We equip automated test laboratories, where staff still carry samples and parts from station to station.
We need a mobile robot to do it: a battery-driven base with a cabinet, a six-axis collaborative arm and a wrist camera.

1. Volume is 50 a year. Complete cost is to stay under €35,000 each, with no more than €20,000 of tooling for the whole product.
2. Our own sheet-metal and machine shop builds it, and two fitters assemble it.
3. It may be 900 mm long and 650 mm wide, everything included, and weigh 230 kg. It must turn round in a 1.0 m aisle.
4. The arm carries 5 kg at the tool face. With the tool pointing down, it must reach 500 mm in from the front edge of a bench 900 mm high.
5. Tools fit ISO 9409-1-50-4-M6 and need 24 V at 0.5 A, with two outputs and two inputs.
6. It travels at 1 m/s on dry indoor floors, over steps and dips of 5 mm, at 10 to 35 °C.
7. It runs 5.5 hours on a charge. Our chargers serve packs of 51.2 V nominal. Our docks have two sprung contacts on the centreline, 131 and 167 mm above the floor and 40 mm proud.
8. One person must be able to change the battery in ten minutes.
9. People walk all round it. It must notice them from every side, stop when it touches something, and have an emergency stop. ISO 3691-4 and ISO 10218 apply.
10. If power fails, the arm must not fall, and a trapped person must be able to push it away.
11. One person must be able to push a stranded robot aside.

The designer's answer:

**Reach against the aisle**

The bench and the aisle pull against each other, so I settle them first. I take links of 408 and 376 mm. With the tool pointing down, the wrist's first axis lies 94 mm above the tool face and 102.5 mm nearer the column. Over a 900 mm bench that axis is at 994 mm, 82 above a shoulder at 912. The reach from the arm's column is √(784² − 82²) + 102.5 = 882 mm. The front bumper stands 394 mm from the vehicle's middle, so a column at the middle reaches only 488 mm over the bench and fails. Longer links would load the shoulder and elbow more. I move the column 207 mm forward instead and put the 16 kg battery low behind the axle to balance it. With a gripper 150 mm long, which keeps the stretched arm clear of the bench's edge, the reach over the bench is √(784² − 232²) + 102.5 − 187 = 664 mm.

For the aisle, the driven wheels belong at mid-length. The bumper's rounded corners then sweep a circle of 895 mm. With the wheels 265 mm further back and casters only in front, the far corners would sweep about 1,380 mm. So I use two driven wheels in the middle and four casters, 356 × 530 mm apart.

Six wheels on a rigid chassis would leave the driven ones hanging over a dip. Each driven wheel therefore sits on a swing arm, with about 20 mm of travel down and 10 up. The spring has a rate of 3 N/mm and is compressed 60 mm, so it gives 180 N. It acts 220 mm from the pivot and the wheel 140, which makes 283 N at the wheel. The drive's own weight brings that to about 375 N.

The casters bear the rest: 205 × 9.81 − 750 ≈ 1,260 N. At worst they trail 24 mm inward, so they stay down sideways up to 1,260 × 0.154 = 194 N m. I estimate that the stretched, loaded arm asks 112 N m at rest and 175 when it is stopped from 1.5 m/s. That margin is thin, so the arm controller limits tool and elbow to 1.0 m/s, where a stop asks about 112 + 63 / 1.5 = 154 N m, and the vehicle travels only with the arm folded.

The gearmotors could turn the wheels at 690°/s, which is 1.2 m/s on Ø200. A stop from there in 0.7 s takes 205 × 1.2 / 0.7 = 351 N, or 17.6 N m per wheel against a rated 23. Grip is the weaker side. The pivot is 60 mm above the floor, so braking takes 176 × 60/140 = 75 N off each wheel. The tread then needs a friction of 0.59, too much to rely on. So the wheel drive is set to 573°/s at most, or 1.0 m/s, which needs 146 / (375 − 63) = 0.47.

**Two sizes of joint**

Five kilograms at 886.5 mm is 43 N m at the shoulder. The arm's own mass brings that to an estimated 112. A frameless motor of 1.4 N m behind a 120:1 strain wave reducer gives 1.4 × 121 × 0.7 = 119 N m continuously, and the reducer bears 87 at a steady 2,000 rpm, 140 on average and 217 at peak, so long work at full reach shortens its life. Using this 4.5 kg joint six times would be simplest to buy. It would also put some 9 kg more at the wrist and add about 70 N m at the shoulder. So J1 to J3 share a large module and J4 to J6 a small one of about 1.4 kg. At the wrist the load hangs up to 139 mm off axis: 5 × 9.81 × 0.139 = 6.8 N m, or about 10 with the wrist's own parts. The small reducer bears 10 at 2,000 rpm and 14 on average, so a 5 kg load must sit close to the tool face.

For power failure I choose a spring-thrown pin that catches a star on the rotor. A pin in a fixed star would stop the rotor dead and lock a trapped person in. Here the star is clamped between two bronze washers and slips at 1.1 ± 0.1 N m. That holds at least 121 N m at the joint, yet gives way at an estimated 207 with the gear's drag, still under the reducer's peak.

A hollow shaft runs through each joint for the 48 V wires and the CAN pair. They are held on both sides of every joint, so the twist spreads along free wire and no crimp takes it. The camera's cable loops outside the wrist and is strapped to both arm tubes.

**What €35,000 and €20,000 of tooling allow**

The large housing, milled from solid, would start as a block of nearly 6 kg. I have it sand-cast in A356, then bored and milled. Two housings and the elbow need three patterns. Moulds for the caps would eat the tooling money, so caps and cable bridges are sintered from nylon powder. The one forming tool is for the wheel guards.

Most other pieces suit the shop as it stands. The chassis is 8 mm S235 with 10 mm cross walls, laser-cut and welded. Covers are 1.5 mm DC01, bent and welded. Flanges, rotor shafts and fittings are turned. The arm stands on a frame of 40 × 40 × 3 tube under a 10 mm aluminium deck. The cabinet's shell ends 2 mm below the deck and meets it only through foam and six small screwed spacers, so nearly all the arm's load goes into the frame and the shell can stay thin.

I buy the motors, reducers, bearings, gearmotors, casters, scanners, battery, computers and safety controller.

**Stopping, charging and getting inside**

Two scanners stand at diagonal corners and look out through a slot between 233 and 277 mm high. Safety edges wrap both ends. One stop button is at the rear right. From the front left a person would have to reach 0.8 m across the deck, past the arm, so a second one sits there on the cabinet's corner, 700 mm above the floor. Its head stays within the circle that the bumper sweeps. Both buttons and the edges make wheels and arm brake under power, and two contactors drop after 0.8 s.

Two copper bars, 160 mm long, face the dock at 131 and 167 mm. They lie 11 mm behind the rear bumper's face, within the contacts' 40, and stay dead until the robot is docked.

The chassis is welded first, then takes its running gear, battery and scanners. The upper plate, frame, electrical plate and cabinet follow, then the covers. Joints are built on the bench and coupled from the foot outward. Of the covers, the rear skirt goes on last because it comes off first. With its four screws, two bumper screws, four strap screws and the plugs undone, the battery slides out level.

**Check against the brief**

- Cost and tooling: not costed; both must be worked out before release, against €35,000 and €20,000. Shared joints, castings and printed caps serve both.
- Shop and labour: the metalwork suits the trade, while castings, sintered parts and circuit boards come from outside. The two fitters' hours are not costed, and belong in the same sum.
- Size: met, 788 × 560 mm against 900 × 650. Turning: met, 895 mm in an aisle of 1,000.
- Mass: estimated at 200 kg against 230, to be weighed.
- Reach: met, 664 mm against 500, with a gripper 150 mm long.
- Payload: to be tested warm. On paper the shoulder has at most 3% in hand against its rated 115 N m, and the wrist has none. The reducers' life under the real duty has to be worked out before release.
- Tool face: met for the bolt pattern. Its socket is wired for 0.75 A, two outputs and four inputs, against 0.5 A, two and two; the tool board's circuit, which feeds it, isn't in the model yet and must be designed.
- Speed: met, 1.0 m/s. Steps, the tread's grip of 0.47, stopping distance and the temperature range are to be tested.
- Run time: 51.2 V × 28 Ah / 5.5 h allows 261 W on average, if a new pack is emptied fully. The electronics take some 130 of it; the share of arm and wheels, and a reserve for ageing, are to be worked out, then tested.
- Docking heights and voltage: met, 131 and 167 mm, 51.2 V.
- Battery change: ten screws and the plugs; the ten minutes are to be timed.
- People: missed as it stands, because a touch at the middle of a side does not stop it; with that mended, still to be tested and assessed to both standards. The safety edges are only 26 mm deep, while a stop from full speed takes 1.0 × 0.7 / 2 = 0.35 m, so the scanners must slow the robot before it touches anyone. The scanners miss what lies below the slot, and the safety edges leave the middle of each side bare. The robot needs safety edges along both sides, in the 90 mm of width left, on carriers that clear the wheels and stand out past their guards, and safe sensing below the slot, yet to be chosen. The emergency stop has its two buttons; its stopping times are to be tested.
- Power failure: holding is not yet shown. The clutch alone gives at least 121 N m against an estimated 112. The usual test of an axis under gravity, at 1.3 times the load, asks 1.3 × 112 = 146, which it can pass only with the gear's drag, at 121 / 0.7 = 173; to be tested with the gear warm. Pushing free is missed: forcing a large joint can take 207 N m, which is 234 N at 886.5 mm and over 500 N at 400 mm from the axis, and lifting the arm takes its weight as well. The brakes need a release with its own supply, in a trapped person's reach; how it keeps the arm from dropping has to be worked out.
- Pushing aside: possible by key and held start button while battery, safety controller and wheel drive work; the force is to be measured. Missed with a flat battery or a failed drive, because the wheel brakes have no hand release; they must get one that works from outside the covers. A charger in the panel socket can wake a flat pack.

Joint travel is limited by software alone. The controller must also bar poses in which the arm meets the deck or the camera meets the arm. Joints without hard stops depend on that, so it stays open until the arm controller guards these limits, and stops the arm on contact, as safety functions.

Open points, not yet in the model that follows:
- Arm brake release, wheel brake release, side edges, low sensing: these hold up its release.
- The arm's safety functions, and the circuits of its tool board and six drive boards: due before its first run.

design.py (build123d, millimetres) builds the pieces and their assembly, and ends with product, the parts list, where each made piece names the folder of its shop programs. Its other words: bodies: what moves as one, the first standing still; joins: how the copies of a body hold; joints: a tree, each at 0 in the pose drawn; stops: copies that meet at the end of a range; couples: gears, screws, belts and cables; rolls: how it runs on the floor; springs: their two ends; order: each copy with the way it comes from, and how far; show: about six seconds of the product at work; along: threaded on before the wire is fixed; yearly: how many are made in a year; spec: the ratings, loads, sizes and flows of such a product; drives: what moves each axis; tools: tool points with their payload; harnesses: wires and cables with their ends, holds and runs, cut to length. Part 1 of 5:

FILE: design.py
"""Mobile manipulator: a differential-drive vehicle with a cabinet, a six-axis collaborative arm and a wrist camera."""

import functools
import math
from collections import namedtuple
from types import SimpleNamespace

from build123d import *


# ---- Body. The front looks to -y, the left side to +x.
BODY_W, BODY_L, CORNER = 500, 744, 47
SKIN, SKIN_R, SEAM = 1.5, 1.5, 1  # cover sheet, its inside bend radius, gap between covers
EDGE_BREAK = 0.2  # brushed onto the cut edges of the large sheets that a hand meets
SKIRT_Z, SLOT_Z, BELT_Z, STRIP_Z, CABINET_Z, DECK_Z, DECK_T = 75, 233, 277, 370, 378, 780, 10
SEAM_Y, LAP_W, LAP_INSET = 173, 36, 4
SKIRT_SCREW_Z, BELT_SCREW_Z = (88, 208), (291, 358)
LEDGE_X, RECESS_D, RECESS_AT = 137, 92, (178, 302)
RECESS_GATE = 72  # the rear scanner's recess is open toward the middle
ACCESS_W, ACCESS_H, ACCESS_R, ACCESS_Z = 360, 126, 18, 153
ACCESS_SCREWS = [(x, y) for x in (-105, 105) for y in (-54, 54)] + [(-171, 0), (171, 0)]
FRAME_T, FRAME_OUT, FRAME_IN = 4, 12, 20  # backing frames of the flush plates
COVER_HOLE = 5  # for M4, with room for what a weldment strays
GUARD_Z, GUARD_R, GUARD_FACE_R, GUARD_H, GUARD_RIM = 113, 113, 93, 30, 5
CHARGER_W, CHARGER_H, CHARGER_T, CHARGER_DROP, CHARGER_MIDDLE = 266, 72, 8, 4, 55
BAR_W, BAR_H, BAR_T, BAR_X, BAR_PITCH, BAR_SUNK, BAR_SCREW = 160, 18, 6, 14, 36, 3, 66
SLEEVE_D, BAR_WASHER = 10, (15, 1.2)  # brass sleeves carry the current and the screws' pull through the block
HATCH_W, HATCH_H, HATCH_R, HATCH_Y, HATCH_Z = 508, 322, 4, -53, 580
HATCH_SCREWS = [(a * x, b * y) for x, y in ((244, 112), (84, 151)) for a in (-1, 1) for b in (-1, 1)]
LAMP_X, LAMP_Z, LAMP_D = 152, 617, 38
SLOPE_Y, SLOPE = 235, 22
PANEL_W, PANEL_H, PANEL_R, PANEL_DOWN = 324, 104, 4, 76
PANEL_SCREWS = [(x, y) for x in (-153, 0, 153) for y in (-43, 43)]
CONTROLS = {"Key switch": (88, -20, 22.3), "Start button": (42, 4, 16.2), "Charge socket": (-4, 4, 22.3), "Reset button": (-50, 4, 19.2),
            "Service socket": (-94, 4, 24.3), "Power button": (-134, 6, 19.2)}  # across, down the slope, hole
AERIAL_AT, AERIAL_HOLE, AERIAL_L = [(126, -26), (-126, -26)], 6.5, 170
METER_AT, METER_W, METER_H = (100, 22), 58, 28
STOP_AT, BUTTON_HOLE, LEGEND = (-208, 10), 22.3, (38, 38, 1.5)
FRONT_STOP = (26, 700)  # how far back it sits on the front left corner's face, within the circle that the bumper sweeps, and its height
RIM_X, RIM_Y, DECK_TAB = 228, (-305, -45, 215), (30, 20, 4)  # small screws in the deck's rim hold the shell by tabs
DECK_SLOT, DECK_SLOT_Y, DECK_EDGE = (90, 26, 12), -56, 1.5
GROMMET_T, GROMMET_SQUEEZE, GROMMET_HOLES = 8, 0.3, {"arm": (0, 3, 6.5), "camera": (-30, 0, 6)}  # x, y and diameter of each cable
BUMPER_Z, BUMPER_H, BUMPER_T, BUMPER_END = 38, 34, 26, 262

# ---- Chassis, running gear and frame
PLATE, FLOOR_Z, FLOOR_W, FLOOR_L, FLOOR_R, FLOOR_CORNER_R = 8, 36, 486, 730, 52, 2
FLOOR_TOP = FLOOR_Z + PLATE
RAIL_T, RAIL_H, TAB, TAB_X, TAB_HOLE = 3, 37, (44, 16), 150, 7.5
WALL_Y, WALL_T, LANE, WINDOW, WINDOW_AT = 165, 10, 86, (96, 46, 15), (168, 145)
WALL_X, WALL_FACE = BODY_W / 2 - 2 * SKIN, WALL_Y + WALL_T / 2
SHELF_X, SHELF_Y = 238, 352
BATTERY, BATTERY_Y, STRAP_Y, STRAP_T, HANDLE_Z = (168, 284, 166), 185, (205, 305), 3, 55  # the pack stands clear of the motors at full droop, and its handle lies below the charging bars' studs
GUSSET_H = BATTERY[2]
CASTER_AT, CASTER_D, CASTER_W, CASTER_H, CASTER_OFF = (178, 265), 75, 25, 100, 24
CASTER_PLATE, CASTER_HOLES, CASTER_HUB, CASTER_SWEEP = (77, 67, 2.5), (61.5, 51.5), 32, 130
SCANNER_W, SCANNER_H, SCANNER_HEAD, SCANNER_LEG, SCANNER_PLATE = 100, 66, (68, 48), 45, 6
SCANNER_LEGS, SCANNER_SCREWS = [(114, 240), (114, 340), (227, 238)], [(-30, -30), (30, -30), (0, 30)]
WHEEL_D, WHEEL_W, WHEEL_X, RIM_D, WHEEL_WEB, WHEEL_PCD, WHEEL_PILOT = 200, 44, 218, 166, 14, 112, 60
SWING_X, SWING_T, SWING_L, PIVOT_Z = 187, 24, 140, 60  # the pivot lies low and far ahead, so that driving and braking change the wheel's load little
DROOP, BUMP = -8, 4  # 20 down and 10 up at the wheel
GEAR_SPIGOT, GEAR_PCD, AXLE_D, HUB_X, HUB_L, KEY = 50, 70, 20, 216, 36, (6, 25)
PIN_D, BUSH_D, BUSH_L, BUSH_FLANGE, BLOCK = 20, 24, 16, 2, (50, 70, 32)
SPRING_Y, TAIL_Z, TAIL_H, TAIL_L, POST_SLOT, PAD_Y, LUG_W = 80, 84, 18, 130, (22, 13), 114, 30
SPRING = SimpleNamespace(wire=3, d=28, coils=17, fitted=95, free=155)  # with its own weight 375 N on each wheel, which braking needs, and 220 at full droop; the casters bear the rest
GUIDE_D, GUIDE_L, GUIDE_FLANGE, GUIDE_THREAD, STOP_D, STOP_T, ROD_L = 21.4, 72, 10, 25, 25, 8, 195
POST_X, POST_Y, TUBE, TUBE_WALL, TOP_T, FOOT_PITCH = 183, 178, 40, 3, 15, 76
POST_L = DECK_Z - TOP_T - CABINET_Z - PLATE
CLEAT, CLEAT_T, CLEAT_L, CLEAT_PITCH = 30, 3, 300, 240
TRAY_Z, TRAY_T, TRAY_W, TRAY_L, TRAY_SLOT, DIN_Y, DIN_L, DIN_H = 545, 2, 400, 304, (290, 90, 15), 95, 310, 7.5
TRIM_T, TRIM_LIP, RIVET_HOLE, RIVET_HEAD, THIN_NUT, TERMINAL_T = 1.5, 3, 7, 0.6, 5, 1

# ---- Arm
ARM_Y, SHOULDER_H, SHOULDER_OUT, UPPER_ARM, ELBOW_IN, FOREARM, WRIST, TOOL_OUT = -207, 122, 140.5, 408, 121.5, 376, 102.5, 94
POSE = {"J1": 2, "J2": -71, "J3": 153, "J4": -82, "J5": 3, "J6": 0}
LIMIT, CAMERA_LIMITS = 175, (-135, 120)  # every module turns 175 each way; the camera overhangs the wrist, so J6 stops short of J5's housing. The controller bars the poses in which other links meet
GAP, CAP_SLANT, GASKET_T, GASKET_GAP, BOARD_T, SUNK = 1, 15, 3, 2, 1.6, 0.2
FIT, NECK_FIT, BOND, TIGHT = 0.03, 0.1, 0.06, 0.01  # play of a pilot and of a spigot in a neck, glue line, interference of a bearing
SEAT_FIT, STAR_FIT = 0.02, 0.2  # play of the seats that centre gear and encoders (H6/g5), and of the laser-cut rings of the brake
TUBE_BOND, END_PLAY, DRIVE_FIT = 0.05, 0.3, 0.04  # glue line in a bored tube, end play of a front bearing or swing arm, interference of H7/s6
ENCODER_GAP, ENCODER_T, ENCODER_HUB = 1.3, 2, (4, 5)  # from the board to each ring (0.4 over its reader), its thickness, wall and height of the output ring's hub
POLE_PAIR, TRACK_PITCH = 2.56, 3.6  # of the magnetic rings, as the iC-MU reads them
CAP_FOAM, CAP_LEDGE, CAP_PLAY, CAP_RIBS = (1.5, 1), 1.25, 0.2, 12  # gasket, free and squeezed; the ledge that a cap's skirt stands on; its play, which crush ribs take up
CUP_MOUTH, GENERATOR_INSET, NUT_PITCH = 4, 0.2, 0.5  # the flexspline's rim over the output face, the wave generator inside that rim; thread of the clutch nut
BRIDGE_T, BRIDGE_W, TIE_POST, BUSH, BUSH_PLAY = 3, 6, (2.5, 4, 5), (1.5, 5, 1), 0.25  # the cable bridge and its posts; wall, length and collar of a cable bush
STANDOFF_ANGLES, BRAKE_ANGLE, SET_SCREW_ANGLE, LEAD_ANGLE = (60, 180, 300), 120, 140, 240
# A joint module stands on its own axis z, output down, cap up
LARGE = SimpleNamespace(
    name="Large", d=120, wall=4.5, bottom=-66, parting=50, top=88, cap_wall=3, cap_r=7, branch_d=118, branch=SHOULDER_OUT - 66 - GAP, neck=10, neck_d=115, spigot=106, room_x=30,
    m=4, couplers=10, coupler_l=12, web=6, out_z=-63, out_d=85, out_pilot=67, out_pcd=77, out_screws=12, out_l=12, seat=-29, ring_d=110, ring_t=26, ring_pcd=102, ring_screws=12, ring_l=35,
    front_d=92, front_t=6, seal=(35, 5), bearing=(25, 37, 7), land=28.5, lip=33, shaft_bore=21, tube=(20, 1.5),
    stator=(85, 63, 13), stack_z=-9, winding=5.5, rim=2.2, rotor_bore=51, rear=13, floor=22.5, star_d=52, star_t=2.8, pin_z=28.5, pin_d=4, solenoid=(22, 13, 12), stroke=4,
    standoff_r=47, standoffs=(22, 20, 15), board_d=106, board_flat=42, pole_pairs=(40, 64), lead_d=8, solenoid_screw=(3, 10),
    o_ring=(88, 1.5), nose_seal=(30, 4), steady=(20, 27, 4), clip=(22.9, 1.2), preload=(36.6, 31, 0.7), friction=(38, 1), shim=(36, 1), clutch=(36, 25, 0.6, 2),
    nut=(36, 3), ledge_z=30, tube_lap=6, bundle=6.2,
    ratio=120, rated=115, peak=200, speed=150)
SMALL = SimpleNamespace(
    name="Small", d=76, wall=3.5, bottom=-50, parting=29, top=60, cap_wall=2.5, cap_r=5, branch_d=74, branch=WRIST - 50 - GAP, neck=8, neck_d=71, spigot=64, room_x=19,
    m=3, couplers=8, coupler_l=10, web=4.5, out_z=-48, out_d=50, out_pilot=38, out_pcd=44, out_screws=8, out_l=10, seat=-24, ring_d=70, ring_t=14, ring_pcd=64, ring_screws=8, ring_l=20,
    front_d=56, front_t=4, seal=(25, 4), bearing=(17, 26, 5), land=19.5, lip=23, shaft_bore=13, tube=(12, 0.75),
    stator=(50, 35, 8), stack_z=-9, winding=4, rim=1.6, rotor_bore=26, rear=4.5, floor=11, star_d=32, star_t=1.8, pin_z=15, pin_d=3, solenoid=(15, 10, 9), stroke=3,
    standoff_r=29.5, standoffs=(17, 12, 12), board_d=67, board_flat=26, pole_pairs=(32, 32), lead_d=5, solenoid_screw=(2, 5),
    o_ring=(53, 1), nose_seal=(21, 3), steady=(12, 18, 4), clip=(15.2, 1), preload=(25.6, 21.4, 0.3), friction=(24, 0.8), shim=(22, 1), clutch=(22, 16.5, 0.3, 1.2),
    nut=(24, 2.2), ledge_z=15, tube_lap=5, bundle=2.4,
    ratio=100, rated=10, peak=34, speed=180)
FOOT_D, FOOT_T, FOOT_PCD, FOOT_SOCKET_Z = 170, 16, 146, 30
FOOT_DOWEL, FOOT_SLOT_L, FOOT_SLOT_DEPTH = (6, 20), 8, 11  # one dowel places the foot; the other only clocks it, in a radial slot in its underside
UPPER_TUBE, FORE_TUBE, TUBE_T, TUBE_LAP, COLLAR_L, COLLAR_D = 86, 74, 3, 28, 24, 95
LAP_T, DOWEL, DOWEL_ANGLES = 2.75, (4, 8), (90, 270)  # wall of a tube's bored ends, and the pins that clock each lap and back up its glue
COLLAR_PCD, COLLAR_PILOT, POCKET_D, POCKET_Z = 97, 80, 8, 15
ELBOW_END, ELBOW_RING, ELBOW_WALL = 85, 3, 6
ELBOW_TOP = ELBOW_IN + LARGE.bottom - GAP
# Sections of the elbow: inner point, outer point (x along the forearm, z along the joint) and half width
ELBOW_ROWS = [((59, 44.5), (-59, 44.5), 59), ((60, 42), (-57, 20), 57), ((62, 40), (-46, -6), 53), ((65, 39), (-23, -27), 47),
              ((69, 38), (12, -37), 42), ((75, 37.5), (50, -38), 39), ((ELBOW_END, 37), (ELBOW_END, -37), 37)]
# The tool face is ISO 9409-1-50-4-M6
TOOL_REGISTER, TOOL_STEP, TOOL_RECESS, TOOL_PCD, TOOL_FLOOR, TOOL_SOCKET_Z, TOOL_SOCKET_ANGLE = 63, 14, 31.5, 50, 16, 25, 45
TOOL_BOARD_D, TOOL_BOARD_PCD, TOOL_SPACER = 54, 44, 3
TOOL_TIE_R, TOOL_TIE_ANGLE, TIE_HOLE, TIE_HOLE_PITCH = 13, 210, 3, 6  # where the wires are tied to that board
CAMERA_UP, BRACKET_W, BRACKET_T, CLAMP_D, CLAMP_LUG, CHEEK_T, CHEEK_L = 134, 50, 10, 82, (24, 54), 3, 98
CAMERA_CABLE, TIE_W, TIE_T, UPPER_TIES, FORE_TIES = 6, 4.8, 1.2, (295, 130), (280, 120)  # the ties stand so far from J2 and from J3
CAMERA, CAMERA_BACK, LIGHT_D, LIGHT_BORE, LIGHT_T = (BRACKET_W, 40, 44), 94, 80, 34, 16


# ======== Helpers
UP = (Align.CENTER, Align.CENTER, Align.MIN)
DOWN = (Align.CENTER, Align.CENTER, Align.MAX)
PITCH = {2: 0.4, 3: 0.5, 4: 0.7, 5: 0.8, 6: 1, 8: 1.25, 10: 1.5, 12: 1, 20: 1.5}  # M12 and M20 are the sockets' fine threads
CLEAR = {2: 2.4, 3: 3.4, 4: 4.5, 5: 5.5, 6: 6.6, 8: 9}
SIGNS = [(1, 1), (-1, 1), (-1, -1), (1, -1)]
Bore = namedtuple("Bore", "at along d depth kind sink", defaults=("plain", 0))  # kind: plain, ream, dowel (reamed blind), tap, or blind (tapped blind)


def tan(angle):
    return math.tan(math.radians(angle))


def polar(r, angle):
    return r * math.cos(math.radians(angle)), r * math.sin(math.radians(angle))


def circle_of(d, count, start=0):
    return [polar(d / 2, start + 360 * k / count) for k in range(count)]


def grid(w, h, x=0, y=0):
    return [(x + a * w / 2, y + b * h / 2) for a, b in SIGNS]


def downward(points, z, d, depth, kind="plain", sink=0):
    return [Bore((x, y, z), (0, 0, -1), d, depth, kind, sink) for x, y in points]


def upward(points, z, d, depth, kind="plain", sink=0):
    return [Bore((x, y, z), (0, 0, 1), d, depth, kind, sink) for x, y in points]


def radial(r, z, angles, d, depth, kind="plain", sink=0):
    return [Bore((*polar(r, a), z), (*polar(-1, a), 0), d, depth, kind, sink) for a in angles]


def drill(bores):
    """Cuts the holes into the part that is being built."""
    tools = []
    for b in bores:
        plane = Plane(b.at, z_dir=b.along)
        tool = Solid.make_cylinder(b.d / 2, b.depth, plane)
        if b.kind == "blind":
            tool += Solid.make_cylinder((b.d - PITCH[b.d]) / 2, b.depth + 3 * PITCH[b.d], plane)
        if b.sink:
            tool += Solid.make_cone(b.sink / 2 + 1, 0.5, b.sink / 2 + 0.5, plane.offset(-1))
        tools.append(tool)
    add(tools, mode=Mode.SUBTRACT)


def bevel(corners):
    """A closed outline of (r, z); a third number at a corner is its chamfer."""
    points = []
    for before, here, after in zip(corners[-1:] + corners[:-1], corners, corners[1:] + corners[:1]):
        if len(here) == 2:
            points.append(here)
            continue
        for other in (before, after):
            share = here[2] / math.dist(here[:2], other[:2])
            points.append((here[0] + (other[0] - here[0]) * share, here[1] + (other[1] - here[1]) * share))
    return points


def turn(corners, mode=Mode.ADD, on=Plane.XY):
    """Revolves an outline of (r, z) about the plane's normal."""
    face = Face(Wire.make_polygon([on.from_local_coords((r, 0, z)) for r, z in bevel(corners)]))
    revolve(face, Axis(on.origin, on.z_dir), mode=mode)


def turned(corners, bores=()):
    with BuildPart() as part:
        turn(corners)
        if bores:
            drill(bores)
    return part.part


def ring(outer, inner, z0, z1):
    return turned([(inner / 2, z0), (outer / 2, z0), (outer / 2, z1), (inner / 2, z1)])


def plate(sketch, thickness, bores=()):
    with BuildPart() as part:
        extrude(sketch, thickness, dir=(0, 0, 1))
        if bores:
            drill(bores)
    return part.part


def sharp_edges(part):
    def sharp(edge):
        normals = [face.normal_at(edge @ 0.5) for face, edges in faces if edge in edges]
        return normals[0].get_angle(normals[-1]) > 30

    faces = [(face, set(face.edges())) for face in part.faces()]
    return part.edges().filter_by(sharp)


def break_edges(part, thickness):
    """Breaks the cut edges on both sides of the sheet that is being built. Round holes are covered by what sits in them."""
    chamfer([edge for edge in sharp_edges(part) if not edge.is_closed and abs(edge.length - thickness) > 0.01], EDGE_BREAK)


def brushed_plate(sketch, thickness, bores=()):
    with BuildPart() as part:
        extrude(sketch, thickness, dir=(0, 0, 1))
        break_edges(part, thickness)
        if bores:
            drill(bores)
    return part.part


def strip(path, thickness, radius):
    """The section of a sheet that is bent to the left along path, its outer face."""
    line = Wire.make_polygon(path, close=False)
    corners = [v for v in line.vertices() if any(math.dist((v.X, v.Y), p) < 0.01 for p in path[1:-1])]
    return Face(line.fillet_2d(radius + thickness, corners).offset_2d(thickness, side=Side.LEFT))


# ======== Standard parts
@functools.cache
def make_cap_screw(d, length):
    head = {2: 3.8, 3: 5.5, 4: 7, 5: 8.5, 6: 10, 8: 13}[d]
    with BuildPart() as screw:
        turn([(0, -length), (d / 2, -length, 0.1 * d), (d / 2, 0), (head / 2, 0), (head / 2, d, 0.1 * d), (0, d)])
        with BuildSketch(Plane.XY.offset(d)):
            RegularPolygon(0.4 * d, 6, major_radius=False)
        extrude(amount=-0.55 * d, mode=Mode.SUBTRACT)
    return screw.part


@functools.cache
def make_sunk_screw(d, length):
    with BuildPart() as screw:
        turn([(0, -length), (d / 2, -length, 0.1 * d), (d / 2, -0.62 * d), (1.12 * d, 0), (0, 0)])
        with BuildSketch():
            RegularPolygon(0.32 * d, 6, major_radius=False)
        extrude(amount=-0.44 * d, mode=Mode.SUBTRACT)
    return screw.part


@functools.cache
def make_button_screw(d, length):
    with BuildPart() as screw:
        turn([(0, -length), (d / 2, -length, 0.1 * d), (d / 2, 0), (0.95 * d, 0), (0.95 * d, 0.1 * d), (0.75 * d, 0.37 * d), (0.42 * d, 0.55 * d), (0, 0.55 * d)])
        with BuildSketch(Plane.XY.offset(0.55 * d)):
            RegularPolygon(0.31 * d, 6, major_radius=False)
        extrude(amount=-0.35 * d, mode=Mode.SUBTRACT)
    return screw.part


def make_set_screw(d, length):
    with BuildPart() as screw:
        turn([(0, -length), (d / 2, -length, 0.12 * d), (d / 2, 0), (0, 0)])
        with BuildSketch():
            RegularPolygon(d / 4, 6, major_radius=False)
        extrude(amount=-d / 2, mode=Mode.SUBTRACT)
    return screw.part


def make_rivet_nut():
    """M5 with a reduced head, as it is before its neck is folded"""
    r = RIVET_HOLE / 2
    return turned([(2.5, -11.9), (r, -11.9, 0.4), (r, 0), (3.95, 0), (3.95, RIVET_HEAD), (2.8, RIVET_HEAD), (2.8, -6.4), (2.5, -6.4)])


def edge_trim(w, h, r, thickness):
    """A rubber channel that lines a cable opening"""
    with BuildPart() as part:
        for z, height, reach in ((-TRIM_T, TRIM_T, TRIM_LIP), (0, thickness, 0), (thickness, TRIM_T, TRIM_LIP)):
            with BuildSketch(Plane.XY.offset(z)):
                RectangleRounded(w + 2 * reach, h + 2 * reach, r + reach)
                RectangleRounded(w - 2 * TRIM_T, h - 2 * TRIM_T, r - TRIM_T, mode=Mode.SUBTRACT)
            extrude(amount=height)
    return part.part


def make_nut(d, flats, height):
    with BuildPart() as nut:
        with BuildSketch():
            RegularPolygon(flats / 2, 6, major_radius=False)
            Circle(d / 2, mode=Mode.SUBTRACT)
        extrude(amount=height)
    return nut.part


def make_rod(d, length):
    with BuildPart() as rod:
        Cylinder(d / 2, length, align=DOWN)
    return rod.part


def make_dowel(d, length):
    return turned([(0, 0), (d / 2, 0, 0.5), (d / 2, length, 0.5), (0, length)])


def make_circlip(groove, t):
    """DIN 471, seated in its groove. Its gap looks to +x, where the shaft has its flat."""
    r, lug = groove / 2, 3.5 * t
    with BuildSketch() as outline:
        with Locations((-0.5 * t, 0)):
            Circle(r + 1.8 * t)
        with PolarLocations(r + lug / 2 - 0.3, 2, -22, 88):
            Circle(lug / 2 + 0.3)
            Circle(0.85 * t, mode=Mode.SUBTRACT)
        Circle(r, mode=Mode.SUBTRACT)
        Rectangle(groove, 3.3 * t, align=(Align.MIN, Align.CENTER), mode=Mode.SUBTRACT)
    return plate(outline.sketch, t)


def make_wave_washer(outer, inner, t, height):
    """Three waves, at the working height."""
    rise = (height - t) / 2
    rims = [Edge.make_spline([(*polar(d / 2, a), rise + polar(rise, 3 * a)[0]) for a in range(0, 360, 10)], periodic=True) for d in (inner, outer)]
    return plate(Face.make_surface_from_curves(*rims), t)


def make_o_ring(bore, cord):
    with BuildPart() as part:
        Torus((bore + cord) / 2, cord / 2)
    return part.part


def make_lip_seal(shaft, d, width):
    """Its open side, at z = 0, faces the grease."""
    r = shaft / 2
    return turned([(r, 1), (r + 1.5, width - 1), (d / 2 - 1, width - 1), (d / 2 - 1, 0), (d / 2, 0), (d / 2, width), (r + 1, width), (r, 2)])


def bearing_ring(size, outer):
    bore, d, width = size
    race, ridge, back = (bore + 0.32 * (d - bore)) / 2 + 0.05 * outer, width / 4, (d if outer else bore) / 2
    return turned([(back, 0), (race, 0), (race, ridge), (race + ridge, 2 * ridge), (race, 3 * ridge), (race, width), (back, width)])


def make_standoff(d, length):
    with BuildPart() as standoff:
        with BuildSketch():
            RegularPolygon({3: 5.5, 5: 8}[d] / 2, 6, major_radius=False)
        extrude(amount=length)
        Cylinder(d / 2, 2 * d, align=DOWN)
        drill(downward([(0, 0)], length, d, 2 * d + 1))
    return standoff.part


# ======== Joint modules
def branch_plane(j):
    """The branch's shoulder, with z pointing out of it."""
    return Plane((j.branch - j.neck, 0, 0), x_dir=(0, 0, 1), z_dir=(1, 0, 0))


def parting_plane(j, lift=0):
    return Plane.XY.offset(j.parting).rotated((0, -CAP_SLANT, 0)).offset(lift)


def coupler_angles(j):
    return [360 * (k + 0.5) / j.couplers for k in range(j.couplers)]


def neck_holes(j, shoulder):
    """Countersunk holes round a neck, under its band. They are radial, for a straight driver"""
    holes = radial(j.neck_d / 2, j.neck / 2, coupler_angles(j), CLEAR[j.m], (j.neck_d - j.spigot) / 2 + 1, sink=2.24 * j.m + 2 * SUNK)
    return [h._replace(at=tuple(shoulder.from_local_coords(h.at)), along=tuple(shoulder.from_local_coords(h.along) - shoulder.origin)) for h in holes]


def lead_at(j):
    return polar((j.stator[0] + j.stator[1]) / 4 - 0.5, LEAD_ANGLE)


def solenoid_x(j):
    return j.star_d / 2 + 1


def solenoid_screws(j):
    return [(solenoid_x(j) + j.solenoid[0] / 2, side * (j.solenoid[1] / 2 + j.solenoid_screw[0] + 0.5)) for side in (-1, 1)]


def standoff_points(j):
    return [polar(j.standoff_r, a) for a in STANDOFF_ANGLES]


def housing_bores(j):
    """Diameter and floor of each step, from the output end inward: reducer, front flange, stator, winding, bearing, lip."""
    return [(j.ring_d, j.seat), (j.front_d, j.seat + j.front_t), (j.stator[0], j.stack_z + j.stator[2]), (j.stator[0] - j.rim - 0.4, j.rear),
            (bearing_seat(j), j.rear + j.bearing[2]), (j.lip, j.floor)]


def bearing_seat(j):
    """H6: the outer rings slide in, and only the inner rings are pressed."""
    return j.bearing[1] + SEAT_FIT / 2


def housing_steps(j):
    """The bores as (r, z), each with a lead-in."""
    steps, z = [], j.bottom
    for d, floor in housing_bores(j):
        steps += [(d / 2 + 0.5, z), (d / 2, z + 0.5), (d / 2, floor)]
        z = floor
    return steps


def reducer_threads(j):
    return upward(circle_of(j.ring_pcd, j.ring_screws, 180 / j.ring_screws), j.seat, j.m, j.ring_l - j.ring_t + 1.5, "blind")


def floor_holes(j):
    brake = [tuple(Vector(*p).rotate(Axis.Z, BRAKE_ANGLE))[:2] for p in solenoid_screws(j)]
    threads = downward(brake, j.floor, j.solenoid_screw[0], *((j.floor - j.rear, "tap") if j is LARGE else (3.8, "blind")))
    return downward(standoff_points(j), j.floor, 3, 7, "blind") + threads + downward([lead_at(j)], j.floor, j.lead_d, j.floor - j.rear + 1)


def housing_skin(j, bottom, branch):
    """Barrel and branch as cast, open-ended toward the cap."""
    with BuildPart() as skin:
        with Locations((0, 0, bottom)):
            Cylinder(j.d / 2, j.top - bottom, align=UP, rotation=(0, 0, 180))
        with BuildSketch(Plane.YZ):
            Circle(j.branch_d / 2)
        extrude(amount=branch)
    return skin.part


def branch_room(j, end):
    """The cored room in the branch. It wraps round the motor's sleeve and opens under the cap, as the cable way."""
    sleeve, step = j.stator[0] / 2 + 4, j.seat + j.ring_l - j.ring_t + 7
    with BuildPart() as room:
        with BuildSketch(Plane.YZ.offset(j.room_x)):
            Circle(j.spigot / 2 - 3)
        extrude(amount=end - j.room_x)
        turn([(0, j.bottom), (j.d / 2, j.bottom), (j.d / 2, step), (sleeve, step + 4), (sleeve, j.floor), (0, j.floor)], Mode.SUBTRACT)
    return room.part


def cap_seat_r(j):
    return j.d / 2 - j.wall + CAP_LEDGE


def housing(j):
    with BuildPart() as part:
        add(housing_skin(j, j.bottom, j.branch - j.neck))
        split(bisect_by=parting_plane(j), keep=Keep.BOTTOM)
        turn([(j.spigot / 2, 0), (j.neck_d / 2, 0), (j.neck_d / 2, j.neck), (j.spigot / 2, j.neck, 0.5)], on=branch_plane(j))
        turn([(0, j.bottom), *housing_steps(j), (j.d / 2 - j.wall, j.floor), (j.d / 2 - j.wall, j.ledge_z), (cap_seat_r(j), j.ledge_z), (cap_seat_r(j), j.top), (0, j.top)], Mode.SUBTRACT)
        add(branch_room(j, j.branch), mode=Mode.SUBTRACT)
        drill(reducer_threads(j) + floor_holes(j) + neck_holes(j, branch_plane(j)))
    return part.part


def board_z(j):
    return j.floor + j.standoffs[0]


def bridge_z(j):
    return board_z(j) + BOARD_T + j.standoffs[1]


def skirt_bore_r(j):
    return j.d / 2 - j.wall - 0.5


def cap(j):
    """Its skirt is centred in the housing's bore and stands on the ledge there, so that pushes and knocks pass by the standoffs; the screws only keep it down."""
    seat, inside, r = bridge_z(j) + BRIDGE_T + j.standoffs[2], j.d / 2 - 0.5 - j.cap_wall, cap_seat_r(j)
    with BuildPart() as skirt:
        turn([(skirt_bore_r(j), j.ledge_z), (r - CAP_PLAY, j.ledge_z, 0.3), (r - CAP_PLAY, j.top), (skirt_bore_r(j), j.top)])
        for x, y in circle_of(2 * r - 1.4, CAP_RIBS, 15):
            turn([(0, j.ledge_z + 0.5), (0.4, j.ledge_z + 0.5), (0.7, j.ledge_z + 1.5), (0.7, j.top), (0, j.top)], on=Plane((x, y, 0)))
        split(bisect_by=parting_plane(j, j.cap_r - 2), keep=Keep.BOTTOM)
    with BuildPart() as root:
        turn([(skirt_bore_r(j), 0), (inside + 1, 0), (inside + 1, j.top), (skirt_bore_r(j), j.top)])
        split(bisect_by=parting_plane(j, j.cap_r - 1), keep=Keep.BOTTOM)
        split(bisect_by=parting_plane(j, CAP_FOAM[1]), keep=Keep.TOP)
    with BuildPart() as bead:
        Cylinder(j.d / 2 + 0.4, j.top, align=UP)
        split(bisect_by=parting_plane(j, j.cap_r - 1), keep=Keep.BOTTOM)
    with BuildPart() as room:
        Cylinder(inside, j.top - j.cap_wall, align=UP)
        fillet(room.edges().sort_by(Axis.Z)[-1], j.cap_r - j.cap_wall)
    with BuildPart() as part:
        Cylinder(j.d / 2 - 0.5, j.top, align=UP)
        fillet(part.edges().sort_by(Axis.Z)[-1], j.cap_r)
        add(bead.part)
        split(bisect_by=parting_plane(j, CAP_FOAM[1]), keep=Keep.TOP)
        add(room.part, mode=Mode.SUBTRACT)
        add(root.part)
        add(skirt.part)
        with Locations([(x, y, seat) for x, y in standoff_points(j)]):
            Cylinder(4.5, j.top - seat - 1.5, align=UP)
        drill(downward(standoff_points(j), j.top, CLEAR[3], j.top - seat, sink=6.72))
    return part.part


def gasket(j):
    """Self-adhesive foam, which the cap squeezes by a third."""
    stretch = math.hypot(1, tan(CAP_SLANT))
    with BuildSketch() as outline:
        Ellipse(j.d / 2 * stretch, j.d / 2)
        Ellipse(cap_seat_r(j) * stretch, cap_seat_r(j), mode=Mode.SUBTRACT)
    return plate(outline.sketch, CAP_FOAM[0])


def band(j):
    """Its bore is 2 % under the neck that it grips."""
    return ring(j.neck_d + 4, round(0.98 * j.neck_d, 1), 0, j.neck + GAP - 0.2)


def slide_ring(j):
    return ring(j.neck_d - 0.4, j.spigot + 0.4, 0, GAP - 0.2)


def spigot_z(j):
    return j.bottom - GAP - j.neck


def flange_recess_r(j):
    return j.out_pcd / 2 + 1.1 * j.m


def flange_boss(j):
    """Radius and lower face of the boss that holds the hollow shaft, under the seal."""
    return j.nose_seal[0] / 2 + 2, hollow_shaft_span(j)[0] - 1


def output_flange_outline(j):
    """As turned; the room for the screws' heads is then milled round the boss."""
    low, r, pilot, tube = spigot_z(j), (j.spigot - NECK_FIT) / 2, (j.out_pilot - FIT) / 2, j.tube[0] / 2
    bore, face, seal, floor, stop, boss = tube - j.tube[1], j.out_z + 3, j.nose_seal[0] / 2, nose_seal_z(j) - j.nose_seal[1], hollow_shaft_span(j)[0], flange_boss(j)[1]
    return [(flange_recess_r(j), low, 0.5), (r, low, 0.8), (r, j.out_z, 0.5), (pilot, j.out_z), (pilot, face, 0.5), (seal + 3, face), (seal + 3, nose_seal_z(j)), (seal, nose_seal_z(j), 0.3),
            (seal, floor), (tube, floor, 0.5), (tube, stop), (bore, stop), (bore, boss, 0.3), (flange_recess_r(j), boss)]


def nose_seal_z(j):
    """The open side of the seal that keeps the grease out of the rotor shaft's bore. It is sunk in the output flange, under the generator's circlip."""
    return generator_span(j)[0] - 2.5 * j.clip[1] - 0.5


def spigot_threads(j, z, bore_r):
    return radial(j.spigot / 2, z + j.neck / 2, coupler_angles(j), j.m, j.spigot / 2 - bore_r + 0.5, "tap")


def output_flange_holes(j):
    return upward(circle_of(j.out_pcd, j.out_screws), j.out_z - j.web, CLEAR[j.m], j.web)


def output_flange_threads(j):
    return spigot_threads(j, spigot_z(j), flange_recess_r(j))


def output_flange(j):
    (boss, low), under = flange_boss(j), j.out_z - j.web
    with BuildPart() as part:
        turn(output_flange_outline(j))
        turn([(boss, low), (flange_recess_r(j), low), (flange_recess_r(j), under), (boss, under)], Mode.SUBTRACT)
        drill(output_flange_holes(j) + output_flange_threads(j))
    return part.part


def hollow_shaft_span(j):
    return nose_seal_z(j) - j.nose_seal[1] - j.tube_lap, board_z(j) + BOARD_T + ENCODER_GAP + ENCODER_T + ENCODER_HUB[1]


def hollow_shaft(j):
    return ring(j.tube[0] - SEAT_FIT, j.tube[0] - 2 * j.tube[1], *hollow_shaft_span(j))


def cable_bush_outline(j):
    """One is bonded into each mouth of the hollow shaft; its play allows for the tube's raw bore."""
    (wall, length, collar), r, rim = BUSH, (j.tube[0] - BUSH_PLAY) / 2 - j.tube[1], j.tube[0] / 2 - 0.2
    bore = round(r - wall)
    return [(bore, -length, 0.6), (r, -length, 0.3), (r, 0), (rim, 0), (rim, collar), (bore + 1.3, collar), (bore + 0.4, collar - 0.4), (bore, collar - 1.3)]


def bridge_ties(j):
    """Where the wires are tied to the bridge, and the side on which the post stands: over the hollow shaft, and over the way down to the branch."""
    z = bridge_z(j) + BRIDGE_T + TIE_POST[2] / 2 - 0.5
    return {"axis": (Vector(0, 0, z), 0), "side": (Vector((j.board_flat + skirt_bore_r(j)) / 2, j.d / 15, z), 90)}


def cable_bridge(j):
    """It spans two standoffs over the board. Its ties take the twist, so that none reaches a crimp."""
    first, _, last = standoff_points(j)
    side = tuple(bridge_ties(j)["side"][0] + Vector(0, (j.bundle + BRIDGE_W) / 2))[:2]
    with BuildPart() as part:
        with BuildSketch(Plane.XY.offset(bridge_z(j))):
            for a, b in (((0, 0), first), ((0, 0), last), ((0, 0), side), (first, side)):
                SlotCenterPoint((Vector(a) + Vector(b)) / 2, b, BRIDGE_W)
            Circle(j.bundle / 2 + BRIDGE_W - 1)
            with Locations(first, last):
                Circle(BRIDGE_W / 2 + 0.5)
                Circle(CLEAR[3] / 2, mode=Mode.SUBTRACT)
            with Locations((-1, 0)):
                Circle(j.bundle / 2 + 0.9, mode=Mode.SUBTRACT)
            Circle(skirt_bore_r(j) - 0.5, mode=Mode.INTERSECT)
        extrude(amount=BRIDGE_T)
        for at, angle in bridge_ties(j).values():
            with Locations(Location((at.X, at.Y, bridge_z(j) + BRIDGE_T), angle) * Pos(j.bundle / 2, 0)):
                Box(*TIE_POST, align=(Align.MIN, Align.CENTER, Align.MIN))
                with Locations((0, 0, TIE_POST[2])):  # a nose keeps the tie on
                    Box(TIE_POST[0] + 1, TIE_POST[1], 1, align=(Align.MIN, Align.CENTER, Align.MAX))
    return part.part


def generator_span(j):
    """It lies in the flexspline's open end, under the teeth."""
    low = j.out_z + CUP_MOUTH + GENERATOR_INSET
    return low, low + j.ring_t / 2


def flexspline(j):
    """The hat-shaped flexspline with the outer ring of the crossed-roller bearing."""
    r, cup = (j.ring_d - SEAT_FIT) / 2, j.out_pilot / 2 - 1
    return turned([(j.out_d / 2 + 0.05, j.seat - j.ring_t), (r, j.seat - j.ring_t), (r, j.seat, 0.5), (cup - 0.6, j.seat), (cup - 0.6, j.out_z + CUP_MOUTH), (cup, j.out_z + CUP_MOUTH),
                   (cup, j.seat - 2), (j.out_d / 2 + 0.05, j.seat - 2)], [h._replace(along=(0, 0, -1), d=CLEAR[j.m], depth=j.ring_t, kind="plain") for h in reducer_threads(j)])


def spline_threads(j):
    return upward(circle_of(j.out_pcd, j.out_screws), j.out_z, j.m, 2.5 * j.m, "tap")


def circular_spline(j):
    """The circular spline with the inner ring of the crossed-roller bearing."""
    r = j.out_pilot / 2
    return turned([(r, j.out_z, 0.3), (j.out_d / 2, j.out_z, 0.3), (j.out_d / 2, j.seat - 2.1), (r - 0.8, j.seat - 2.1), (r - 0.8, j.out_z + 3.5), (r, j.out_z + 3.5)], spline_threads(j))


def shaft_end(j):
    """Diameter of the rotor shaft's two ends, and the height of their flats above the axis."""
    return j.bearing[0] - 1, j.bearing[0] / 2 - 1


def d_hole(j, play):
    d, flat = shaft_end(j)
    with BuildSketch() as hole:
        Circle(d / 2 + play)
        split(bisect_by=Plane.YZ.offset(flat + play), keep=Keep.BOTTOM)
    return hole.sketch


def wave_generator(j):
    low, high = generator_span(j)
    with BuildPart() as part:
        with BuildSketch(Plane.XY.offset(low)):
            Circle(j.out_pilot / 2 - 1.7)
            add(d_hole(j, SEAT_FIT / 4), mode=Mode.SUBTRACT)
        extrude(amount=high - low)
    return part.part


def preload_z(j):
    return j.seat + j.seal[1] + 0.7


def front_bearing_z(j):
    return preload_z(j) + j.preload[2] + END_PLAY


def o_ring_z(j):
    return j.seat + 0.75 * j.o_ring[1]


def front_flange_outline(j):
    """The reducer is drawn against the housing, and presses the flange to its ledge through an O-ring."""
    r, seat, top, face, ledge = (j.front_d - SEAT_FIT) / 2, bearing_seat(j) / 2, front_bearing_z(j) + j.bearing[2], j.seat + 0.1, j.seat + j.front_t
    return [(j.seal[0] / 2, face, 0.4), (j.o_ring[0] / 2, face), (j.o_ring[0] / 2, o_ring_z(j)), (r, o_ring_z(j)), (r, ledge, 0.5), (seat + j.m, ledge), (seat + j.m, top, 0.5),
            (seat, top, 0.4), (seat, preload_z(j)), (j.lip / 2, preload_z(j)), (j.lip / 2, j.seat + j.seal[1]), (j.seal[0] / 2, j.seat + j.seal[1])]


def clutch_levels(j):
    """Where each ring of the brake's slip clutch lies, from the shaft's shoulder up."""
    star, t = j.pin_z - j.star_t / 2, j.friction[1]
    spring, nut = star - t - j.clutch[3], star + j.star_t + t
    return SimpleNamespace(shim=spring - j.shim[1], spring=spring, washers=(star - t, nut - t), star=star, nut=nut, hub=nut + j.nut[1] + END_PLAY)


def clutch_thread(j):
    """Diameter, pitch, start and end of the nut's thread on the rotor shaft."""
    level = clutch_levels(j)
    return shaft_end(j)[0], NUT_PITCH, level.hub, level.washers[1] - NUT_PITCH


def clutch_nut_outline(j, bore):
    d, height = j.nut
    return [(bore / 2, 0), (d / 2, 0, 0.3), (d / 2, height, 0.3), (bore / 2, height)]


def clutch_nut_holes(j):
    """For a pin spanner."""
    return downward(circle_of((j.nut[0] + shaft_end(j)[0]) / 2, 4), j.nut[1], j.m / 2, j.nut[1])


def clutch_nut(j):
    """It is screwed down until a torque wrench on the star reads the slip torque, and then locked with wicking threadlocker. A fifth of a turn is a tenth of the spring's force."""
    return turned(clutch_nut_outline(j, shaft_end(j)[0]), clutch_nut_holes(j))


def steady_z(j):
    return board_z(j) - ENCODER_GAP - j.steady[2]


def nose_d(j):
    return 2 * shaft_end(j)[1] - SEAT_FIT


def rotor_shaft_outline(j):
    step, end, journal, land, seat = generator_span(j)[1], shaft_end(j)[0] / 2, (j.bearing[0] + TIGHT) / 2, j.land / 2, (j.rotor_bore - BOND) / 2
    front, first, last, shoulder, top = front_bearing_z(j) + j.bearing[2], j.stack_z - 2, j.stack_z + j.stator[2] + 2, clutch_levels(j).shim, steady_z(j) - END_PLAY
    nose, neck = nose_d(j) / 2, nose_seal_z(j) + 0.5
    low = neck - j.nose_seal[1]
    return [(j.shaft_bore / 2, low), (nose, low, 0.3), (nose, neck), (end, neck, 0.2), (end, step), (journal, step, 0.2), (journal, front), (land, front), (land, first - 1.5),
            (seat + 1.5, first - 1.5), (seat + 1.5, first), (seat, first), (seat, last, 0.5), (land, last), (land, j.rear), (journal, j.rear), (journal, shoulder, 0.2), (end, shoulder),
            (end, clutch_levels(j).hub, 0.2), (nose, clutch_levels(j).hub), (nose, top, 0.3), (j.shaft_bore / 2, top)]


def clip_grooves(j):
    """Root diameter and flanks of the DIN 471 groove that holds the wave generator."""
    (d, t), front = j.clip, generator_span(j)[0]
    return [(d, front - t - 0.1, front)]


def rotor_shaft(j):
    with BuildPart() as part:
        turn(rotor_shaft_outline(j))
        for d, z0, z1 in clip_grooves(j):
            turn([(d / 2, z0), (d, z0), (d, z1), (d / 2, z1)], Mode.SUBTRACT)
        for z, align in ((generator_span(j)[1], Align.MAX), (clutch_levels(j).shim, Align.MIN)):  # flats that drive the wave generator and the friction washers
            with Locations((shaft_end(j)[1], 0, z)):
                Box(2, 20, 30, align=(Align.MIN, Align.CENTER, align), mode=Mode.SUBTRACT)
    return part.part


def stator(j):
    r, bore, top = (j.stator[0] - BOND) / 2, j.stator[1] / 2, j.stack_z + j.stator[2]
    out, inner, low, high = r - j.rim, bore + 1.3, j.stack_z - j.winding, top + j.winding
    return turned([(bore, j.stack_z), (inner, j.stack_z), (inner, low, 1), (out, low, 1), (out, j.stack_z), (r, j.stack_z), (r, top), (out, top), (out, high, 1), (inner, high, 1), (inner, top), (bore, top)])


def rotor(j):
    return ring(j.stator[1] - 1.2, j.rotor_bore, j.stack_z - 2, j.stack_z + j.stator[2] + 2)


def brake_star(j):
    """It turns with the rotor by friction alone. Its faces are ground, and are set with MoS2 paste on them (0.12), so that oil cannot weaken the hold.
    Large: 1.1 +-0.1 N m. At the joint that is 121 or more without the gear's drag, against 112 of load, and 207 at most with it, against the gear's 217.
    Small: 0.16 +-0.02 N m, or 14 to 26 at the joint, against 10 and 36."""
    with BuildSketch() as star:
        Circle(j.star_d / 2 - j.stroke)
        with PolarLocations(j.star_d / 2 - j.stroke, 6, BRAKE_ANGLE + 30):
            RectangleRounded(2 * j.stroke, j.pin_d + 1, 1)
        Circle((shaft_end(j)[0] + STAR_FIT) / 2, mode=Mode.SUBTRACT)
    return plate(star.sketch, j.star_t)


def friction_washer(j):
    with BuildSketch() as outline:
        Circle(j.friction[0] / 2)
        add(d_hole(j, STAR_FIT / 4), mode=Mode.SUBTRACT)
    return plate(outline.sketch, j.friction[1])


def solenoid(j):
    (length, width, height), x, m = j.solenoid, solenoid_x(j), j.solenoid_screw[0]
    with BuildPart() as part:
        with Locations((x + length / 2, 0, j.floor)):
            Box(length, width, height, align=UP)
            Box(3 * m, width + 5 * m, 2, align=UP)
        drill(upward(solenoid_screws(j), j.floor, CLEAR[m], 2) + [Bore((x, 0, j.pin_z), (1, 0, 0), j.pin_d + 0.1, 3), Bore((x + 3, 0, j.pin_z), (1, 0, 0), j.pin_d + 2.1, length - 5)])
    return part.part


def brake_pin(j):
    """The solenoid's plunger, drawn in; without current its spring throws it between the star's points."""
    r, step, end = j.pin_d / 2, 3 + j.stroke, j.solenoid[0] - 2
    with BuildPart() as part:
        turn([(0, -0.3), (r, -0.3, 0.3), (r, step), (r + 1, step), (r + 1, end), (0, end)], on=Plane((solenoid_x(j), 0, j.pin_z), z_dir=(1, 0, 0)))
    return part.part


def track_radii(j):
    """Of the master tracks on the motor's ring and on the output's."""
    return [pairs * POLE_PAIR / (2 * math.pi) for pairs in j.pole_pairs]


def ring_radii(j):
    return [round(2 * r) / 2 + 2 for r in track_radii(j)]


def encoder_hub_outline(j):
    """Pressed on the rotor shaft, with a rim for a puller. It carries the motor's ring, and the bearing that steadies the hollow shaft."""
    low, top, bore, seat, rim = clutch_levels(j).hub, board_z(j) - ENCODER_GAP, nose_d(j) / 2 - TIGHT, (j.steady[1] - TIGHT) / 2, ring_radii(j)[0]
    return [(bore, low, 0.3), (rim - 4, low), (rim - 4, top - ENCODER_T - 2), (rim, top - ENCODER_T - 2), (rim, top - ENCODER_T), (rim - 4, top - ENCODER_T), (rim - 4, top, 0.3),
            (seat, top, 0.3), (seat, steady_z(j)), (bore, steady_z(j))]


def motor_encoder_ring(j):
    top, rim = board_z(j) - ENCODER_GAP, ring_radii(j)[0]
    return ring(2 * rim, 2 * rim - 8 + FIT, top - ENCODER_T, top)


def hub_thread(j):
    wall, height = ENCODER_HUB
    return radial((j.tube[0] - SEAT_FIT) / 2 + wall, hollow_shaft_span(j)[1] - height / 2, [SET_SCREW_ANGLE], 3, wall + 0.5, "tap")


def output_encoder_ring(j):
    """A set screw holds it, so that its gap can be set and the board under it changed."""
    top, bore, hub, rim = hollow_shaft_span(j)[1], j.tube[0] / 2, (j.tube[0] - SEAT_FIT) / 2 + ENCODER_HUB[0], ring_radii(j)[1]
    back = top - ENCODER_HUB[1]
    return turned([(bore, back - ENCODER_T), (rim, back - ENCODER_T), (rim, back), (hub, back), (hub, top), (bore, top)], hub_thread(j))


def board_notches(j):
    """Angle and width of the notches through which the brake's and the motor's leads come up."""
    return [(BRAKE_ANGLE, 5), (LEAD_ANGLE, j.lead_d + 2)]


def drive_board(j):
    with BuildSketch() as outline:
        Circle(j.board_d / 2)
        split(bisect_by=Plane.YZ.offset(j.board_flat), keep=Keep.BOTTOM)
        for angle, width in board_notches(j):
            with PolarLocations(j.board_d / 2, 1, angle):
                SlotOverall(j.board_d / 4.5, width, mode=Mode.SUBTRACT)
        Circle(j.tube[0] / 2 + 1, mode=Mode.SUBTRACT)
        with Locations(standoff_points(j)):
            Circle(1.6, mode=Mode.SUBTRACT)
    return plate(outline.sketch, BOARD_T)


def make_large_housing():
    return housing(LARGE)


def make_small_housing():
    return housing(SMALL)


def make_large_cap():
    return cap(LARGE)


def make_small_cap():
    return cap(SMALL)


def make_large_gasket():
    return gasket(LARGE)


def make_small_gasket():
    return gasket(SMALL)


def make_large_band():
    return band(LARGE)


def make_small_band():
    return band(SMALL)


def make_large_slide_ring():
    return slide_ring(LARGE)


def make_small_slide_ring():
    return slide_ring(SMALL)


def make_large_output_flange():
    return output_flange(LARGE)


def make_small_output_flange():
    return output_flange(SMALL)


def make_large_hollow_shaft():
    return hollow_shaft(LARGE)


def make_small_hollow_shaft():
    return hollow_shaft(SMALL)


def make_large_front_flange():
    return turned(front_flange_outline(LARGE))


def make_small_front_flange():
    return turned(front_flange_outline(SMALL))


def make_large_rotor_shaft():
    return rotor_shaft(LARGE)


def make_small_rotor_shaft():
    return rotor_shaft(SMALL)


def make_large_brake_star():
    return brake_star(LARGE)


def make_small_brake_star():
    return brake_star(SMALL)


def make_large_friction_washer():
    return friction_washer(LARGE)


def make_small_friction_washer():
    return friction_washer(SMALL)


def make_large_clutch_nut():
    return clutch_nut(LARGE)


def make_small_clutch_nut():
    return clutch_nut(SMALL)

def make_large_cable_bridge():
    return cable_bridge(LARGE)


def make_small_cable_bridge():
    return cable_bridge(SMALL)


def make_large_cable_bush():
    return turned(cable_bush_outline(LARGE))


def make_small_cable_bush():
    return turned(cable_bush_outline(SMALL))


def make_large_encoder_hub():
    return turned(encoder_hub_outline(LARGE))


def make_small_encoder_hub():
    return turned(encoder_hub_outline(SMALL))


def make_large_drive_board():
    return drive_board(LARGE)


def make_small_drive_board():
    return drive_board(SMALL)


# ======== Foot, links and tool flange
FOOT_SHOULDER = SHOULDER_H + spigot_z(LARGE)
FOOT_BOLTS, FOOT_DOWELS = circle_of(FOOT_PCD, 4, 45), circle_of(FOOT_PCD, 2)


def neck_outline(j, z):
    return [(j.neck_d / 2, z), (j.neck_d / 2, z + j.neck), (j.spigot / 2, z + j.neck, 0.5), (j.spigot / 2, z), (j.spigot / 2 - 3, z)]


FOOT_OUTLINE = [(LARGE.spigot / 2 - 3, 0, 0.5), (FOOT_D / 2, 0, 0.5), (FOOT_D / 2, FOOT_T, 1.5), (LARGE.d / 2 - 0.5, FOOT_T, 2), (LARGE.d / 2 - 0.5, FOOT_SHOULDER), *neck_outline(LARGE, FOOT_SHOULDER)]
FOOT_HOLES = (downward(FOOT_BOLTS, FOOT_T, CLEAR[8], FOOT_T) + downward(FOOT_DOWELS, FOOT_T, FOOT_DOWEL[0], FOOT_T, "ream")
              + radial(LARGE.d / 2 - 0.5, FOOT_SOCKET_Z, [90], 20, 12, "tap") + neck_holes(LARGE, Plane.XY.offset(FOOT_SHOULDER)))


def foot_slot():
    with BuildSketch() as outline:
        with Locations(FOOT_DOWELS[1]):
            SlotOverall(FOOT_SLOT_L, FOOT_DOWEL[0])
    return outline.sketch


def make_foot():
    with BuildPart() as part:
        turn(FOOT_OUTLINE)
        drill(FOOT_HOLES)
        extrude(foot_slot(), FOOT_SLOT_DEPTH, mode=Mode.SUBTRACT)
    return part.part


def lap_r(tube):
    return tube / 2 - LAP_T - TUBE_BOND


def coupling_outline(j, bore):
    r = (j.spigot - NECK_FIT) / 2
    return [(bore, 0, 1), (r, 0, 0.8), (r, j.neck + 0.2), (j.neck_d / 2, j.neck + 0.2), (j.neck_d / 2, j.neck + GAP)]


def lap_outline(tube, bore, shoulder):
    return [(lap_r(tube), shoulder), (lap_r(tube), shoulder + TUBE_LAP, 1), (bore, shoulder + TUBE_LAP, 1)]


def lap_holes(r, bore, shoulder):
    return radial(r, shoulder + TUBE_LAP / 2, DOWEL_ANGLES, DOWEL[0], r - bore + 0.5, "ream")


UPPER_BORE, FORE_BORE, COLLAR_Z = UPPER_TUBE / 2 - 7, SMALL.spigot / 2 - 7, LARGE.neck + GAP
COLLAR_SCREWS, COLLAR_DOWEL = circle_of(COLLAR_PCD, LARGE.couplers), polar(COLLAR_PILOT / 2 + 5, 90 / LARGE.couplers)
COUPLING_RING = [*coupling_outline(LARGE, COLLAR_PILOT / 2), (COLLAR_PILOT / 2, COLLAR_Z, 0.5)]
COUPLING_RING_HOLES = (spigot_threads(LARGE, 0, COLLAR_PILOT / 2) + downward(COLLAR_SCREWS, COLLAR_Z, LARGE.m, COLLAR_Z, "tap")
                       + downward([COLLAR_DOWEL], COLLAR_Z, DOWEL[0], COLLAR_Z, "ream"))
UPPER_FITTING = [(UPPER_BORE, COLLAR_Z - 3, 1), ((COLLAR_PILOT - NECK_FIT) / 2, COLLAR_Z - 3, 0.5), ((COLLAR_PILOT - NECK_FIT) / 2, COLLAR_Z), (LARGE.branch_d / 2, COLLAR_Z), (LARGE.branch_d / 2, COLLAR_Z + 2),
                 (COLLAR_D / 2, COLLAR_L - 4), (COLLAR_D / 2, COLLAR_L, 1), *lap_outline(UPPER_TUBE, UPPER_BORE, COLLAR_L)]
COLLAR_POCKETS, COLLAR_HOLES = downward(COLLAR_SCREWS, COLLAR_L, POCKET_D, COLLAR_L - POCKET_Z), downward(COLLAR_SCREWS, POCKET_Z, CLEAR[LARGE.m], POCKET_Z - COLLAR_Z)
UPPER_FITTING_HOLES = COLLAR_HOLES + upward([COLLAR_DOWEL], COLLAR_Z, DOWEL[0], 6, "dowel") + lap_holes(lap_r(UPPER_TUBE), UPPER_BORE, COLLAR_L)
FORE_FITTING = coupling_outline(SMALL, FORE_BORE) + lap_outline(FORE_TUBE, FORE_BORE, SMALL.neck + GAP)
FORE_FITTING_HOLES = spigot_threads(SMALL, 0, FORE_BORE) + lap_holes(lap_r(FORE_TUBE), FORE_BORE, SMALL.neck + GAP)
UPPER_TUBE_L = UPPER_ARM - 2 * (LARGE.branch - LARGE.neck + COLLAR_L)
FORE_TUBE_L = FOREARM - ELBOW_END - ELBOW_RING - SMALL.branch - GAP


def make_coupling_ring():
    """It sits in a housing's neck and takes the collar's screws"""
    return turned(COUPLING_RING, COUPLING_RING_HOLES)


def make_upper_arm_fitting():
    with BuildPart() as part:
        turn(UPPER_FITTING)
        drill(COLLAR_POCKETS)
        drill(UPPER_FITTING_HOLES)
    return part.part


def make_forearm_fitting():
    return turned(FORE_FITTING, FORE_FITTING_HOLES)


def tube_holes(tube, length):
    return [hole for z in (0, length - TUBE_LAP) for hole in lap_holes(tube / 2, tube / 2 - TUBE_T, z)]


def tube_mouth(tube):
    """A bored end, as (r, depth)."""
    return [(tube / 2 - LAP_T + 0.3, 0), (tube / 2 - LAP_T, 0.3), (tube / 2 - LAP_T, TUBE_LAP + 1), (tube / 2 - TUBE_T, TUBE_LAP + 1)]


def link_tube(tube, length):
    mouth = tube_mouth(tube)
    return turned([(tube / 2, 0), (tube / 2, length), *[(r, length - z) for r, z in mouth], *mouth[::-1]], tube_holes(tube, length))


def make_upper_arm_tube():
    return link_tube(UPPER_TUBE, UPPER_TUBE_L)


def make_forearm_tube():
    return link_tube(FORE_TUBE, FORE_TUBE_L)


def make_elbow_ring():
    return ring(SMALL.neck_d + 4, SMALL.neck_d, 0, ELBOW_RING)


ELBOW_SHOULDER = Plane.XY.offset(ELBOW_TOP - LARGE.neck)
ELBOW_MOUTH = Plane.YZ.offset(ELBOW_END)
ELBOW_BORE = FORE_TUBE - 14
ELBOW_DOWELS = [Bore((ELBOW_END + h.at[2], h.at[1], 0), (0, h.along[1], 0), *h[2:]) for h in lap_holes(lap_r(FORE_TUBE), ELBOW_BORE / 2, ELBOW_RING)]


def elbow_body(walls):
    """The bend, lofted through its sections, each drawn in by its wall."""
    rims = []
    for (inner, outer, half), wall in zip(ELBOW_ROWS, walls):
        a, b = Vector(inner[0], 0, inner[1]), Vector(outer[0], 0, outer[1])
        across, wide = (a - b).normalized() * ((a - b).length / 2 - wall), Vector(0, half - wall, 0)
        points = [(a + b) / 2 + across * u + wide * v for u, v in circle_of(2, 24)[:13]]
        rims.append(Edge.make_spline(points, [wide * (math.pi / 12), wide * (-math.pi / 12)], parameters=list(range(13)), scale=False))
    side = Shell.make_loft([Wire([rim]) for rim in rims]).face()
    ends = [Face(Wire([rim, rim.mirror(Plane.XZ)])) for rim in (rims[0], rims[-1])]
    return Solid(Shell([side, side.mirror(Plane.XZ), *ends])).fix()


def elbow_room():
    return elbow_body([(LARGE.branch_d - LARGE.spigot) / 2 + 3, ELBOW_WALL + 1.5, *[ELBOW_WALL] * 3, ELBOW_WALL + 1, (FORE_TUBE - ELBOW_BORE) / 2 + 2])


def make_elbow():
    j, lap = LARGE, lap_r(FORE_TUBE)
    with BuildPart() as part:
        add(elbow_body([0] * len(ELBOW_ROWS)))
        add(elbow_room(), mode=Mode.SUBTRACT)
        turn([(j.spigot / 2, 0), (j.neck_d / 2, 0), (j.neck_d / 2, j.neck), (j.spigot / 2, j.neck, 0.5)], on=ELBOW_SHOULDER)
        turn([(ELBOW_BORE / 2, 0), (SMALL.neck_d / 2, 0), (SMALL.neck_d / 2, ELBOW_RING), (lap, ELBOW_RING), (lap, ELBOW_RING + TUBE_LAP, 0.5), (ELBOW_BORE / 2, ELBOW_RING + TUBE_LAP)], on=ELBOW_MOUTH)
        drill(neck_holes(j, ELBOW_SHOULDER) + ELBOW_DOWELS)
    return part.part


TOOL_SHOULDER = TOOL_OUT + spigot_z(SMALL)
TOOL_OUTLINE = [(TOOL_RECESS / 2, 0, 0.5), (TOOL_REGISTER / 2, 0, 0.5), (TOOL_REGISTER / 2, TOOL_STEP), (SMALL.d / 2, TOOL_STEP, 1), (SMALL.d / 2, TOOL_SHOULDER),
                *neck_outline(SMALL, TOOL_SHOULDER), (SMALL.spigot / 2 - 3, TOOL_FLOOR), (0, TOOL_FLOOR), (0, 6), (TOOL_RECESS / 2, 6)]
TOOL_BOARD_THREADS = downward([polar(TOOL_BOARD_PCD / 2, TOOL_SOCKET_ANGLE + a) for a in STANDOFF_ANGLES], TOOL_FLOOR, 3, 6.5, "blind")
TOOL_HOLES = (TOOL_BOARD_THREADS + upward(circle_of(TOOL_PCD, 4), 0, 6, 9, "blind") + upward([polar(TOOL_PCD / 2, TOOL_SOCKET_ANGLE)], 0, 6, 7, "dowel")
              + radial(SMALL.d / 2, TOOL_SOCKET_Z, [TOOL_SOCKET_ANGLE], 12, 11, "tap") + neck_holes(SMALL, Plane.XY.offset(TOOL_SHOULDER)))


def make_tool_flange():
    return turned(TOOL_OUTLINE, TOOL_HOLES)


TOOL_TIE_HOLES = [tuple(Vector(TOOL_TIE_R, side * TIE_HOLE_PITCH / 2).rotate(Axis.Z, TOOL_TIE_ANGLE))[:2] for side in (-1, 1)]


def make_tool_board():
    """x points to the tool socket"""
    with BuildSketch() as outline:
        Circle(TOOL_BOARD_D / 2)
        with Locations([polar(TOOL_BOARD_PCD / 2, a) for a in STANDOFF_ANGLES]):
            Circle(1.6, mode=Mode.SUBTRACT)
        with Locations(TOOL_TIE_HOLES):
            Circle(TIE_HOLE / 2, mode=Mode.SUBTRACT)
    return plate(outline.sketch, BOARD_T)


def make_tool_socket():
    return turned([(0, -9), (6, -9), (6, 0), (7.5, 0), (7.5, 5), (6, 5), (6, 12), (7.5, 12), (7.5, 26, 1), (0, 26)])
